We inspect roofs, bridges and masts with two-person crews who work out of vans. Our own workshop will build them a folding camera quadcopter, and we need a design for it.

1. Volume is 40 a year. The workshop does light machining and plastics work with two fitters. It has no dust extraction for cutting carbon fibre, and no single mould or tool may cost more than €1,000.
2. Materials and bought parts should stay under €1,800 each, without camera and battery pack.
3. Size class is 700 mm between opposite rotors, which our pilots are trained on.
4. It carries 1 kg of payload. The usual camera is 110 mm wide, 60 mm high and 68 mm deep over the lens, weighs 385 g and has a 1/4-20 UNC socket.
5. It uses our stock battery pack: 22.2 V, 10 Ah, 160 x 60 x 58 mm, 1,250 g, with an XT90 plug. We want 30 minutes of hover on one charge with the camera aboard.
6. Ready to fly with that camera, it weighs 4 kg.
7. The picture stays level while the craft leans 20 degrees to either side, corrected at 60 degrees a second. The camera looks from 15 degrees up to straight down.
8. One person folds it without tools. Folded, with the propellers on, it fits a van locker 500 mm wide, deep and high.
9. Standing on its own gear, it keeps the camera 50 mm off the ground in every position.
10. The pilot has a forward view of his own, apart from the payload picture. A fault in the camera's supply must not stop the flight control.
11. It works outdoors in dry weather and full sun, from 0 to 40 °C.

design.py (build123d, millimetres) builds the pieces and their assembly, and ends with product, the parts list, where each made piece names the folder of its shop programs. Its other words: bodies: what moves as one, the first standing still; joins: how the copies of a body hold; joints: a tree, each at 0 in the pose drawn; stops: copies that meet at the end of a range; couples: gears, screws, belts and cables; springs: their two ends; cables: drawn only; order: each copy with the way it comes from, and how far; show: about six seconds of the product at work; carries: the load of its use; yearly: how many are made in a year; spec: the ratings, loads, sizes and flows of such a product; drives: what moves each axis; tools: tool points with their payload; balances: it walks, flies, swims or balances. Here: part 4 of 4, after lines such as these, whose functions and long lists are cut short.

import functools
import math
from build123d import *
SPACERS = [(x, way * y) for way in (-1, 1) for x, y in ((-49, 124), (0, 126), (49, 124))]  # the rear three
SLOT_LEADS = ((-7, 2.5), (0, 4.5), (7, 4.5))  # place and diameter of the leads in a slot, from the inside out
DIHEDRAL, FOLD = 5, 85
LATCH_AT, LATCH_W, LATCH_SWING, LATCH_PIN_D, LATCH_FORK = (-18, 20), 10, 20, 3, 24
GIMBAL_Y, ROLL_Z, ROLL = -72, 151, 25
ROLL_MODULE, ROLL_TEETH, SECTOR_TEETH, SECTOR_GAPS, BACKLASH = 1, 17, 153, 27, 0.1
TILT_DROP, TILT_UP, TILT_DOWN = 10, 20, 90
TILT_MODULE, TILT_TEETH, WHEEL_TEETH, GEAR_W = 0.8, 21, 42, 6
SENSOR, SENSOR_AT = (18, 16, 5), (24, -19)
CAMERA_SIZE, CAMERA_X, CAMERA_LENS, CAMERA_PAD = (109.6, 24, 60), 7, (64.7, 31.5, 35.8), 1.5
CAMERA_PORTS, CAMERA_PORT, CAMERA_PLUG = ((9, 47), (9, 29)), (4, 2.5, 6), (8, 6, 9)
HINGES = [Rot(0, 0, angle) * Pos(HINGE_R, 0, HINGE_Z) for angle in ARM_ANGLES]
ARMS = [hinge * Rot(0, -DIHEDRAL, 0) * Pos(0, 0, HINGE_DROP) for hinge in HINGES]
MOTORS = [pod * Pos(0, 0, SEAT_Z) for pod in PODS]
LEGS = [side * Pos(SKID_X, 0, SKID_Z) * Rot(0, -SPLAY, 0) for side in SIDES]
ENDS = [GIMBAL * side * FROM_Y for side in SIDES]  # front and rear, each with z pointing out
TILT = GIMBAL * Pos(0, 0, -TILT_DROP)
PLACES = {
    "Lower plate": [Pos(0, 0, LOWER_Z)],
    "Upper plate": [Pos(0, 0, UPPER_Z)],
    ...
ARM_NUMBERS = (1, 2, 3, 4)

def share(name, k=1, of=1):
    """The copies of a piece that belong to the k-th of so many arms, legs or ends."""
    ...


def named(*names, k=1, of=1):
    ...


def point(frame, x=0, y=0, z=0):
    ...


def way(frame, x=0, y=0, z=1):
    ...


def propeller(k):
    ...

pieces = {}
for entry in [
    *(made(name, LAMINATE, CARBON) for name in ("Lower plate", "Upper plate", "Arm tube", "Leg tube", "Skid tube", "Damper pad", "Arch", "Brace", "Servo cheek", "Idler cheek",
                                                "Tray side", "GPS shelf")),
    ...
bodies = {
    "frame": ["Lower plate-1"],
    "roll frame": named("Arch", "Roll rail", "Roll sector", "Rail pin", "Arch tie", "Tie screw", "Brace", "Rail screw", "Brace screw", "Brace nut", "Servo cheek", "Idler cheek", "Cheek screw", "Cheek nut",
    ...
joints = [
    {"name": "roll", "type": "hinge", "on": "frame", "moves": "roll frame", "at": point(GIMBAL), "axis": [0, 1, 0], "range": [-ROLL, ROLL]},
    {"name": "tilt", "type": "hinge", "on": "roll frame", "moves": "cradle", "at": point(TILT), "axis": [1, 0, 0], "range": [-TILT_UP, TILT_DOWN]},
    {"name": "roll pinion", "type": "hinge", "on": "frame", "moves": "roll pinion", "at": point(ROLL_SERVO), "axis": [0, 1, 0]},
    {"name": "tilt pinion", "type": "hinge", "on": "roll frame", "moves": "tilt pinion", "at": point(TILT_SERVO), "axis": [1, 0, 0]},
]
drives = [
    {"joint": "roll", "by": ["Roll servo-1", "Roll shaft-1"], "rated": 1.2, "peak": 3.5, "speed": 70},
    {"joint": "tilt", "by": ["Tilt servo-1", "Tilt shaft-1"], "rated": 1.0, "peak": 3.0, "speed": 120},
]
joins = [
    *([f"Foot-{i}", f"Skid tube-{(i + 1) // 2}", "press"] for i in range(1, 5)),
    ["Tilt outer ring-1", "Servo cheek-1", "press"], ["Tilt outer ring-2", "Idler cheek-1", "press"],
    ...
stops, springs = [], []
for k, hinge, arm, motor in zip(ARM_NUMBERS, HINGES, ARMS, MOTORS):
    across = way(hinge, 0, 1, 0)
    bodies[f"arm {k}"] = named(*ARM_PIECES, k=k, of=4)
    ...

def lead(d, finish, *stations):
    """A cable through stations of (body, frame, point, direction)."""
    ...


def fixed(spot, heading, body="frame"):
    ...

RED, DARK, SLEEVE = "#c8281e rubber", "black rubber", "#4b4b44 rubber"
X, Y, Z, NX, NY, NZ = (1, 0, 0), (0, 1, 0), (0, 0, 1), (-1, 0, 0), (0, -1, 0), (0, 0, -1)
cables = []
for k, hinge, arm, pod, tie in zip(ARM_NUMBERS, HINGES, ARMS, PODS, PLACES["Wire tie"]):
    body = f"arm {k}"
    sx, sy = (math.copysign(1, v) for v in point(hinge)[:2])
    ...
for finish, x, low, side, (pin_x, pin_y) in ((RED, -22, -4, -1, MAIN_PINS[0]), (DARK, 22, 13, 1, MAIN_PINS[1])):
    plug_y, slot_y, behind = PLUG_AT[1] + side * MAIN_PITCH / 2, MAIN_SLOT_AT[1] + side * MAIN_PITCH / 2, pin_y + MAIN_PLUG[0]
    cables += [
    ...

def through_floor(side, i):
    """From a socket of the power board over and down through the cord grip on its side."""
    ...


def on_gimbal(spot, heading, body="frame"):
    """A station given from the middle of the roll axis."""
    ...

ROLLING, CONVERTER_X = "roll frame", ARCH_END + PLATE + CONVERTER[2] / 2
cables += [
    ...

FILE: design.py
    lead(SLOT_LEADS[2][1], SLEEVE, *through_floor(1, 2), fixed((65, -28, 262), (0.2, 0.2, -1)), fixed((81, -21, 216), (0.6, 0, -1)), fixed((112, -22, 168), (0.6, -0.2, -1)), fixed((131, -52, 126), (0, -1, -0.8)),
         on_gimbal((110, -20, -48), (-1, -0.7, -0.4), ROLLING), on_gimbal((70, -24, -52), (-1, 0.2, 0.1), "cradle"), ("cradle", PLACES["Tray sensor"][0], (SENSOR[0] / 2, 0, SENSOR[2] / 2), NX)),
    lead(2, DARK, ("cradle", PLACES["Tray sensor"][0], (5, SENSOR[1] / 2, 2), Y), ("cradle", PLACES["Tray grommet"][0], (-9, -2, -7), X), ("cradle", PLACES["Tray grommet"][0], (0, 0, 0), Z),
         ("cradle", PLACES["Camera plug"][1], (CAMERA_PLUG[0] / 2, 0, -CAMERA_PLUG[2] / 2), Z)),
]


def put(copies_put, heading=(0, 0, 1), frame=Location(), travel=60, **more):
    return {"put": copies_put if isinstance(copies_put, list) else [copies_put], "from": way(frame, *heading), "travel": travel, **more}


def axial(copies_put, sign=1, travel=40):
    """Steps that put copies in along their own z, those of one direction together."""
    ways = {}
    for copy in copies_put:
        name, _, number = copy.rpartition("-")
        ways.setdefault(tuple(way(PLACES[name][int(number) - 1], z=sign)), []).append(copy)
    return [put(some, heading, travel=travel) for heading, some in ways.items()]


def group(name, steps, heading=(0, 0, 1), frame=Location(), travel=80):
    return [{"group": name, "steps": steps}, put(f"@{name}", heading, frame, travel)]


def first(*copies_put):
    return {"put": list(copies_put)}


def arm_steps(k):
    arm, hinge, mine = ARMS[k - 1], HINGES[k - 1], lambda *names: named(*names, k=k, of=4)
    screws, washers = mine("Pivot screw"), mine("Thrust washer")
    motor = [first(*mine("Motor base", "Motor stator", "Motor bearing", "Motor bell", "Motor cap")), *axial(mine("Motor seat")), *axial(mine("Motor screw")), *axial(mine("Speed controller"))]
    return group(f"arm {k}", [
        first(*mine("Pod bottom")), *axial(mine("Pod insert", "Pod pin")), put(mine("Arm tube"), Z, arm), *group(f"motor {k}", motor, Z, arm), put(mine("Pod top"), Z, arm),
        put(mine("Wire grip"), NX, arm), put(mine("Arm root"), NX, arm), put(mine("Pod sleeve"), Z, arm), *axial(mine("Collar nut", "Root nut")), *axial(mine("Pod screw", "Collar screw", "Root bolt"), travel=50),
        *axial(mine("Lamp board")), *axial(mine("Lamp screw")), *axial(mine("Dome")), *axial(mine("Dome screw")),
        put(mine("Latch spring"), Z, arm), put(mine("Latch"), Z, arm), put(mine("Latch pin"), Y, arm),
        put(mine("Pivot sleeve"), Y, arm), put(washers[0], Y, arm), put(washers[1], NY, arm),
        put(mine("Hinge cheek left"), NY, arm), *axial(screws[1:]), put(mine("Stop pin", "Catch pin"), Y, arm), put(mine("Hinge cheek right"), Y, arm), *axial(screws[:1]),
    ], Z, hinge)


def leg_steps(k):
    leg, mine = LEGS[k - 1], lambda *names: named(*names, k=k, of=2)
    halves = mine("Tee half")
    steps = [first(halves[0]), put(mine("Skid tube"), NX, leg), put(mine("Leg tube"), NX, leg), put(halves[1], NX, leg), *axial(mine("Tee nut")), *axial(mine("Tee screw")), *axial(mine("Foot"))]
    return [*group(f"leg {k}", steps, NZ, leg), *axial(mine("Leg nut")), *axial(mine("Leg bolt"), travel=45)]


def carrier_steps(k):
    mine = lambda name: share(name, k, 2)
    return [*axial(mine("Carrier screw")), *axial(mine("Keeper pin")), *axial(mine("Keeper")), *axial(mine("Roller bush")), *axial(mine("Roller")), *axial(mine("Roller screw"))]


def arch_steps(k, rail):
    mine = lambda name: share(name, k, 2)
    return group(f"arch {k}", [first(rail), *axial(mine("Rail pin")), *axial([f"Arch-{k}"]), *axial(mine("Brace")), *axial(mine("Brace nut")),
                               *axial(mine("Brace screw") + mine("Rail screw"))], Z, ENDS[k - 1], 50)


def pinion_steps(name):
    return [*axial(share(name)), *axial(share(f"{name} screw"))]


gimbal_steps = [
    first("Rear carrier-1"), put(["Roll servo-1", "Roll shaft-1"], NY), *axial(share("Roll servo screw")), *pinion_steps("Roll pinion"),
    put(share("Carrier tie"), NY), *carrier_steps(2), put("Front carrier-1", NY), *carrier_steps(1), *axial(share("Gimbal post")),
    *arch_steps(2, "Roll sector-1"), put("Arch tie-1", Z), *arch_steps(1, "Roll rail-1"), *axial(share("Tie screw")),
    *axial(share("Roller nut"), travel=10),  # the arches go on over slack rollers, which are then slid out against them and locked
    put([f"Cheek nut-{i}" for i in (1, 3, 6, 8)], NY), put([f"Cheek nut-{i}" for i in (2, 4, 5, 7)], Y),
    *group("servo side", [first("Servo cheek-1"), put(["Tilt outer ring-1", "Tilt inner ring-1"], NX), put(["Tilt servo-1", "Tilt shaft-1"], X), *axial(share("Tilt servo nut")),
                          *axial(share("Tilt servo screw")), *pinion_steps("Tilt pinion")], X),
    *group("idler side", [first("Idler cheek-1"), put(["Tilt outer ring-2", "Tilt inner ring-2"], X), put("Video converter-1", NX)], NX),
    *axial(share("Cheek screw")),
    *group("cradle", [first("Camera tray-1"), put(["Camera pad-1", "Tray grommet-1"]), put("Tray sensor-1", NZ), put("Tray side-1", X), put("Tray side-2", NX),
                      *axial(share("Tray screw")), put("Tilt wheel-1", X), *axial(share("Wheel screw"))], NY),
    put(["Wheel spacer-1", "Tilt collar-1"], NY), *axial(share("Axle nut"), travel=6), *axial(named("Wheel axle", "Idler axle")),
    put(share("Damper pad")), *axial(share("Post screw")), put(share("Damper"), travel=10),
]
order = [
    first("Lower plate-1"), put(named("Lead grommet", "Floor grommet", "Cord grip", "Frame spacer", "Board post", "Leg beam")), *axial(share("Lower screw")[:len(SPACERS)] + share("Board screw", 1, 2)),
    put("Antenna jack-1"), *axial(["Antenna nut-1"]),
    put("Pilot bracket-1", NZ), *axial(share("Bracket nut")), *axial(share("Bracket screw")),
    put(share("Leg socket"), NZ), *axial(share("Socket screw"), travel=15),
    put(named("Battery post", "Snubber"), NZ), *axial(share("Battery post screw", 1, 2) + share("Hanger screw")),
    *(step for k in ARM_NUMBERS for step in arm_steps(k)), *axial(share("Lower screw")[len(SPACERS):]),
    put("Pilot camera-1", NY), *axial(share("Pilot screw"), travel=12),
    put("Power board-1"), *axial(share("Board screw", 2, 2)), put(named("Telemetry modem", "Radio receiver", "USB port")),
    *group("battery tray", [first("Battery tray-1"), put(named("Battery socket", "Battery mat")), put("Battery pad-1"), *axial(share("Battery socket screw"))], NZ), *axial(share("Battery post screw", 2, 2)),
    *group("deck", [first("Upper plate-1"), put(named("Deck post", "Foam pad", "Arming switch")), *axial(share("Deck screw")), put(named("Flight controller", "GPS shelf")),
                    *axial(share("Shelf screw")), put("GPS receiver-1")]), *axial(share("Upper screw")),
    # The gimbal goes on and comes off from below: its dampers are pulled through the lower plate, and four screws keep it.
    *group("gimbal", gimbal_steps, NZ, travel=120), *axial(share("Snubber washer"), travel=10), *axial(share("Snubber screw"), travel=10),
    put("Camera-1", NY, travel=90), *axial(["Camera screw-1"]), put(share("Camera plug"), X, path=[[4.4, 0, 0], [0, 60, 0]]),
    *leg_steps(1), *leg_steps(2),
    *group("transmitter", [first("Transmitter saddle-1"), put("Video transmitter-1", Y), *axial(["Video antenna-1"], -1)], Y),
    *group("pilot transmitter", [first("Pilot saddle-1"), put("Video transmitter-2", Y), *axial(["Video antenna-2"], -1)], Y),
    {"put": named("Wire tie", "Saddle tie", "Socket tie"), "in_place": "tied"}, put(["Antenna coupling-1", "Antenna-1"], NZ),
    put("Battery-1", Y, travel=180), {"put": share("Strap"), "in_place": "tied"}, put("Battery plug-1", NZ, travel=30),
    put(share("Canopy washer", 1, 2) + share("Canopy bumper")), put("Canopy-1", travel=90), put(share("Canopy washer", 2, 2)), *axial(share("Canopy screw")),
    *(step for k in ARM_NUMBERS for step in (*axial([propeller(k)], -1), *axial([f"Propeller washer-{k}"]), *axial(share("Propeller screw", k, 4)))),
]


def spin(turns):
    return {f"rotor {k}": 360 * turns * (1 if k % 2 else -1) for k in ARM_NUMBERS}


def pairs(joint, odd, even):
    """Opposite arms move together."""
    return {f"{joint} {k}": odd if k % 2 else even for k in ARM_NUMBERS}


product = {
    "name": "Folding camera quadcopter",
    "yearly": 40,
    "pieces": pieces,
    "bodies": bodies,
    "joins": joins,
    "joints": joints,
    "stops": stops,
    "springs": springs,
    "couples": [
        {"follows": "roll pinion", "drive": "roll", "ratio": SECTOR_TEETH / ROLL_TEETH, "between": ["Roll pinion-1", "Roll sector-1"]},
        {"follows": "tilt pinion", "drive": "tilt", "ratio": -WHEEL_TEETH / TILT_TEETH, "between": ["Tilt pinion-1", "Tilt wheel-1"]},
    ],
    "drives": drives,
    "tools": [{"on": "Camera tray-1", "at": point(TILT, CAMERA_X), "payload_kg": 1}],
    "balances": True,
    "cables": cables,
    "order": order,
    "show": [
        {"light": True, "move": spin(2), "seconds": 0.7, "steady": True},
        {"move": {**spin(6), "tilt": TILT_DOWN}, "seconds": 1.1, "steady": True},
        {"move": {**spin(9), "tilt": 30, "roll": ROLL}, "seconds": 0.8, "steady": True},
        {"move": {**spin(12), "tilt": -TILT_UP, "roll": -ROLL}, "seconds": 0.8, "steady": True},
        {"move": {**spin(14), "tilt": 0, "roll": 0}, "seconds": 0.7},
        {"move": pairs("latch", LATCH_SWING, LATCH_SWING), "seconds": 0.2},
        {"move": pairs("fold", FOLD, 0), "seconds": 0.7},
        {"move": pairs("fold", 0, FOLD), "seconds": 0.7},
        {"move": pairs("fold", 0, 0), "seconds": 0.7},
        {"move": pairs("latch", 0, 0), "seconds": 0.2},
    ],
    "carries": [{"on": ["Camera tray-1"], "newtons": 10}],
    # The loads are the rotors' full thrust, 1.6 times the weight with the rated payload.
    "spec": {"grams": 4000, "volts": 22.2, "watts": 380, "run_hours": 0.5,
             "loads": [{"on": f"Motor seat-{k}", "newtons": 20, "way": way(motor), "at": point(motor)} for k, motor in zip(ARM_NUMBERS, MOTORS)]},
}
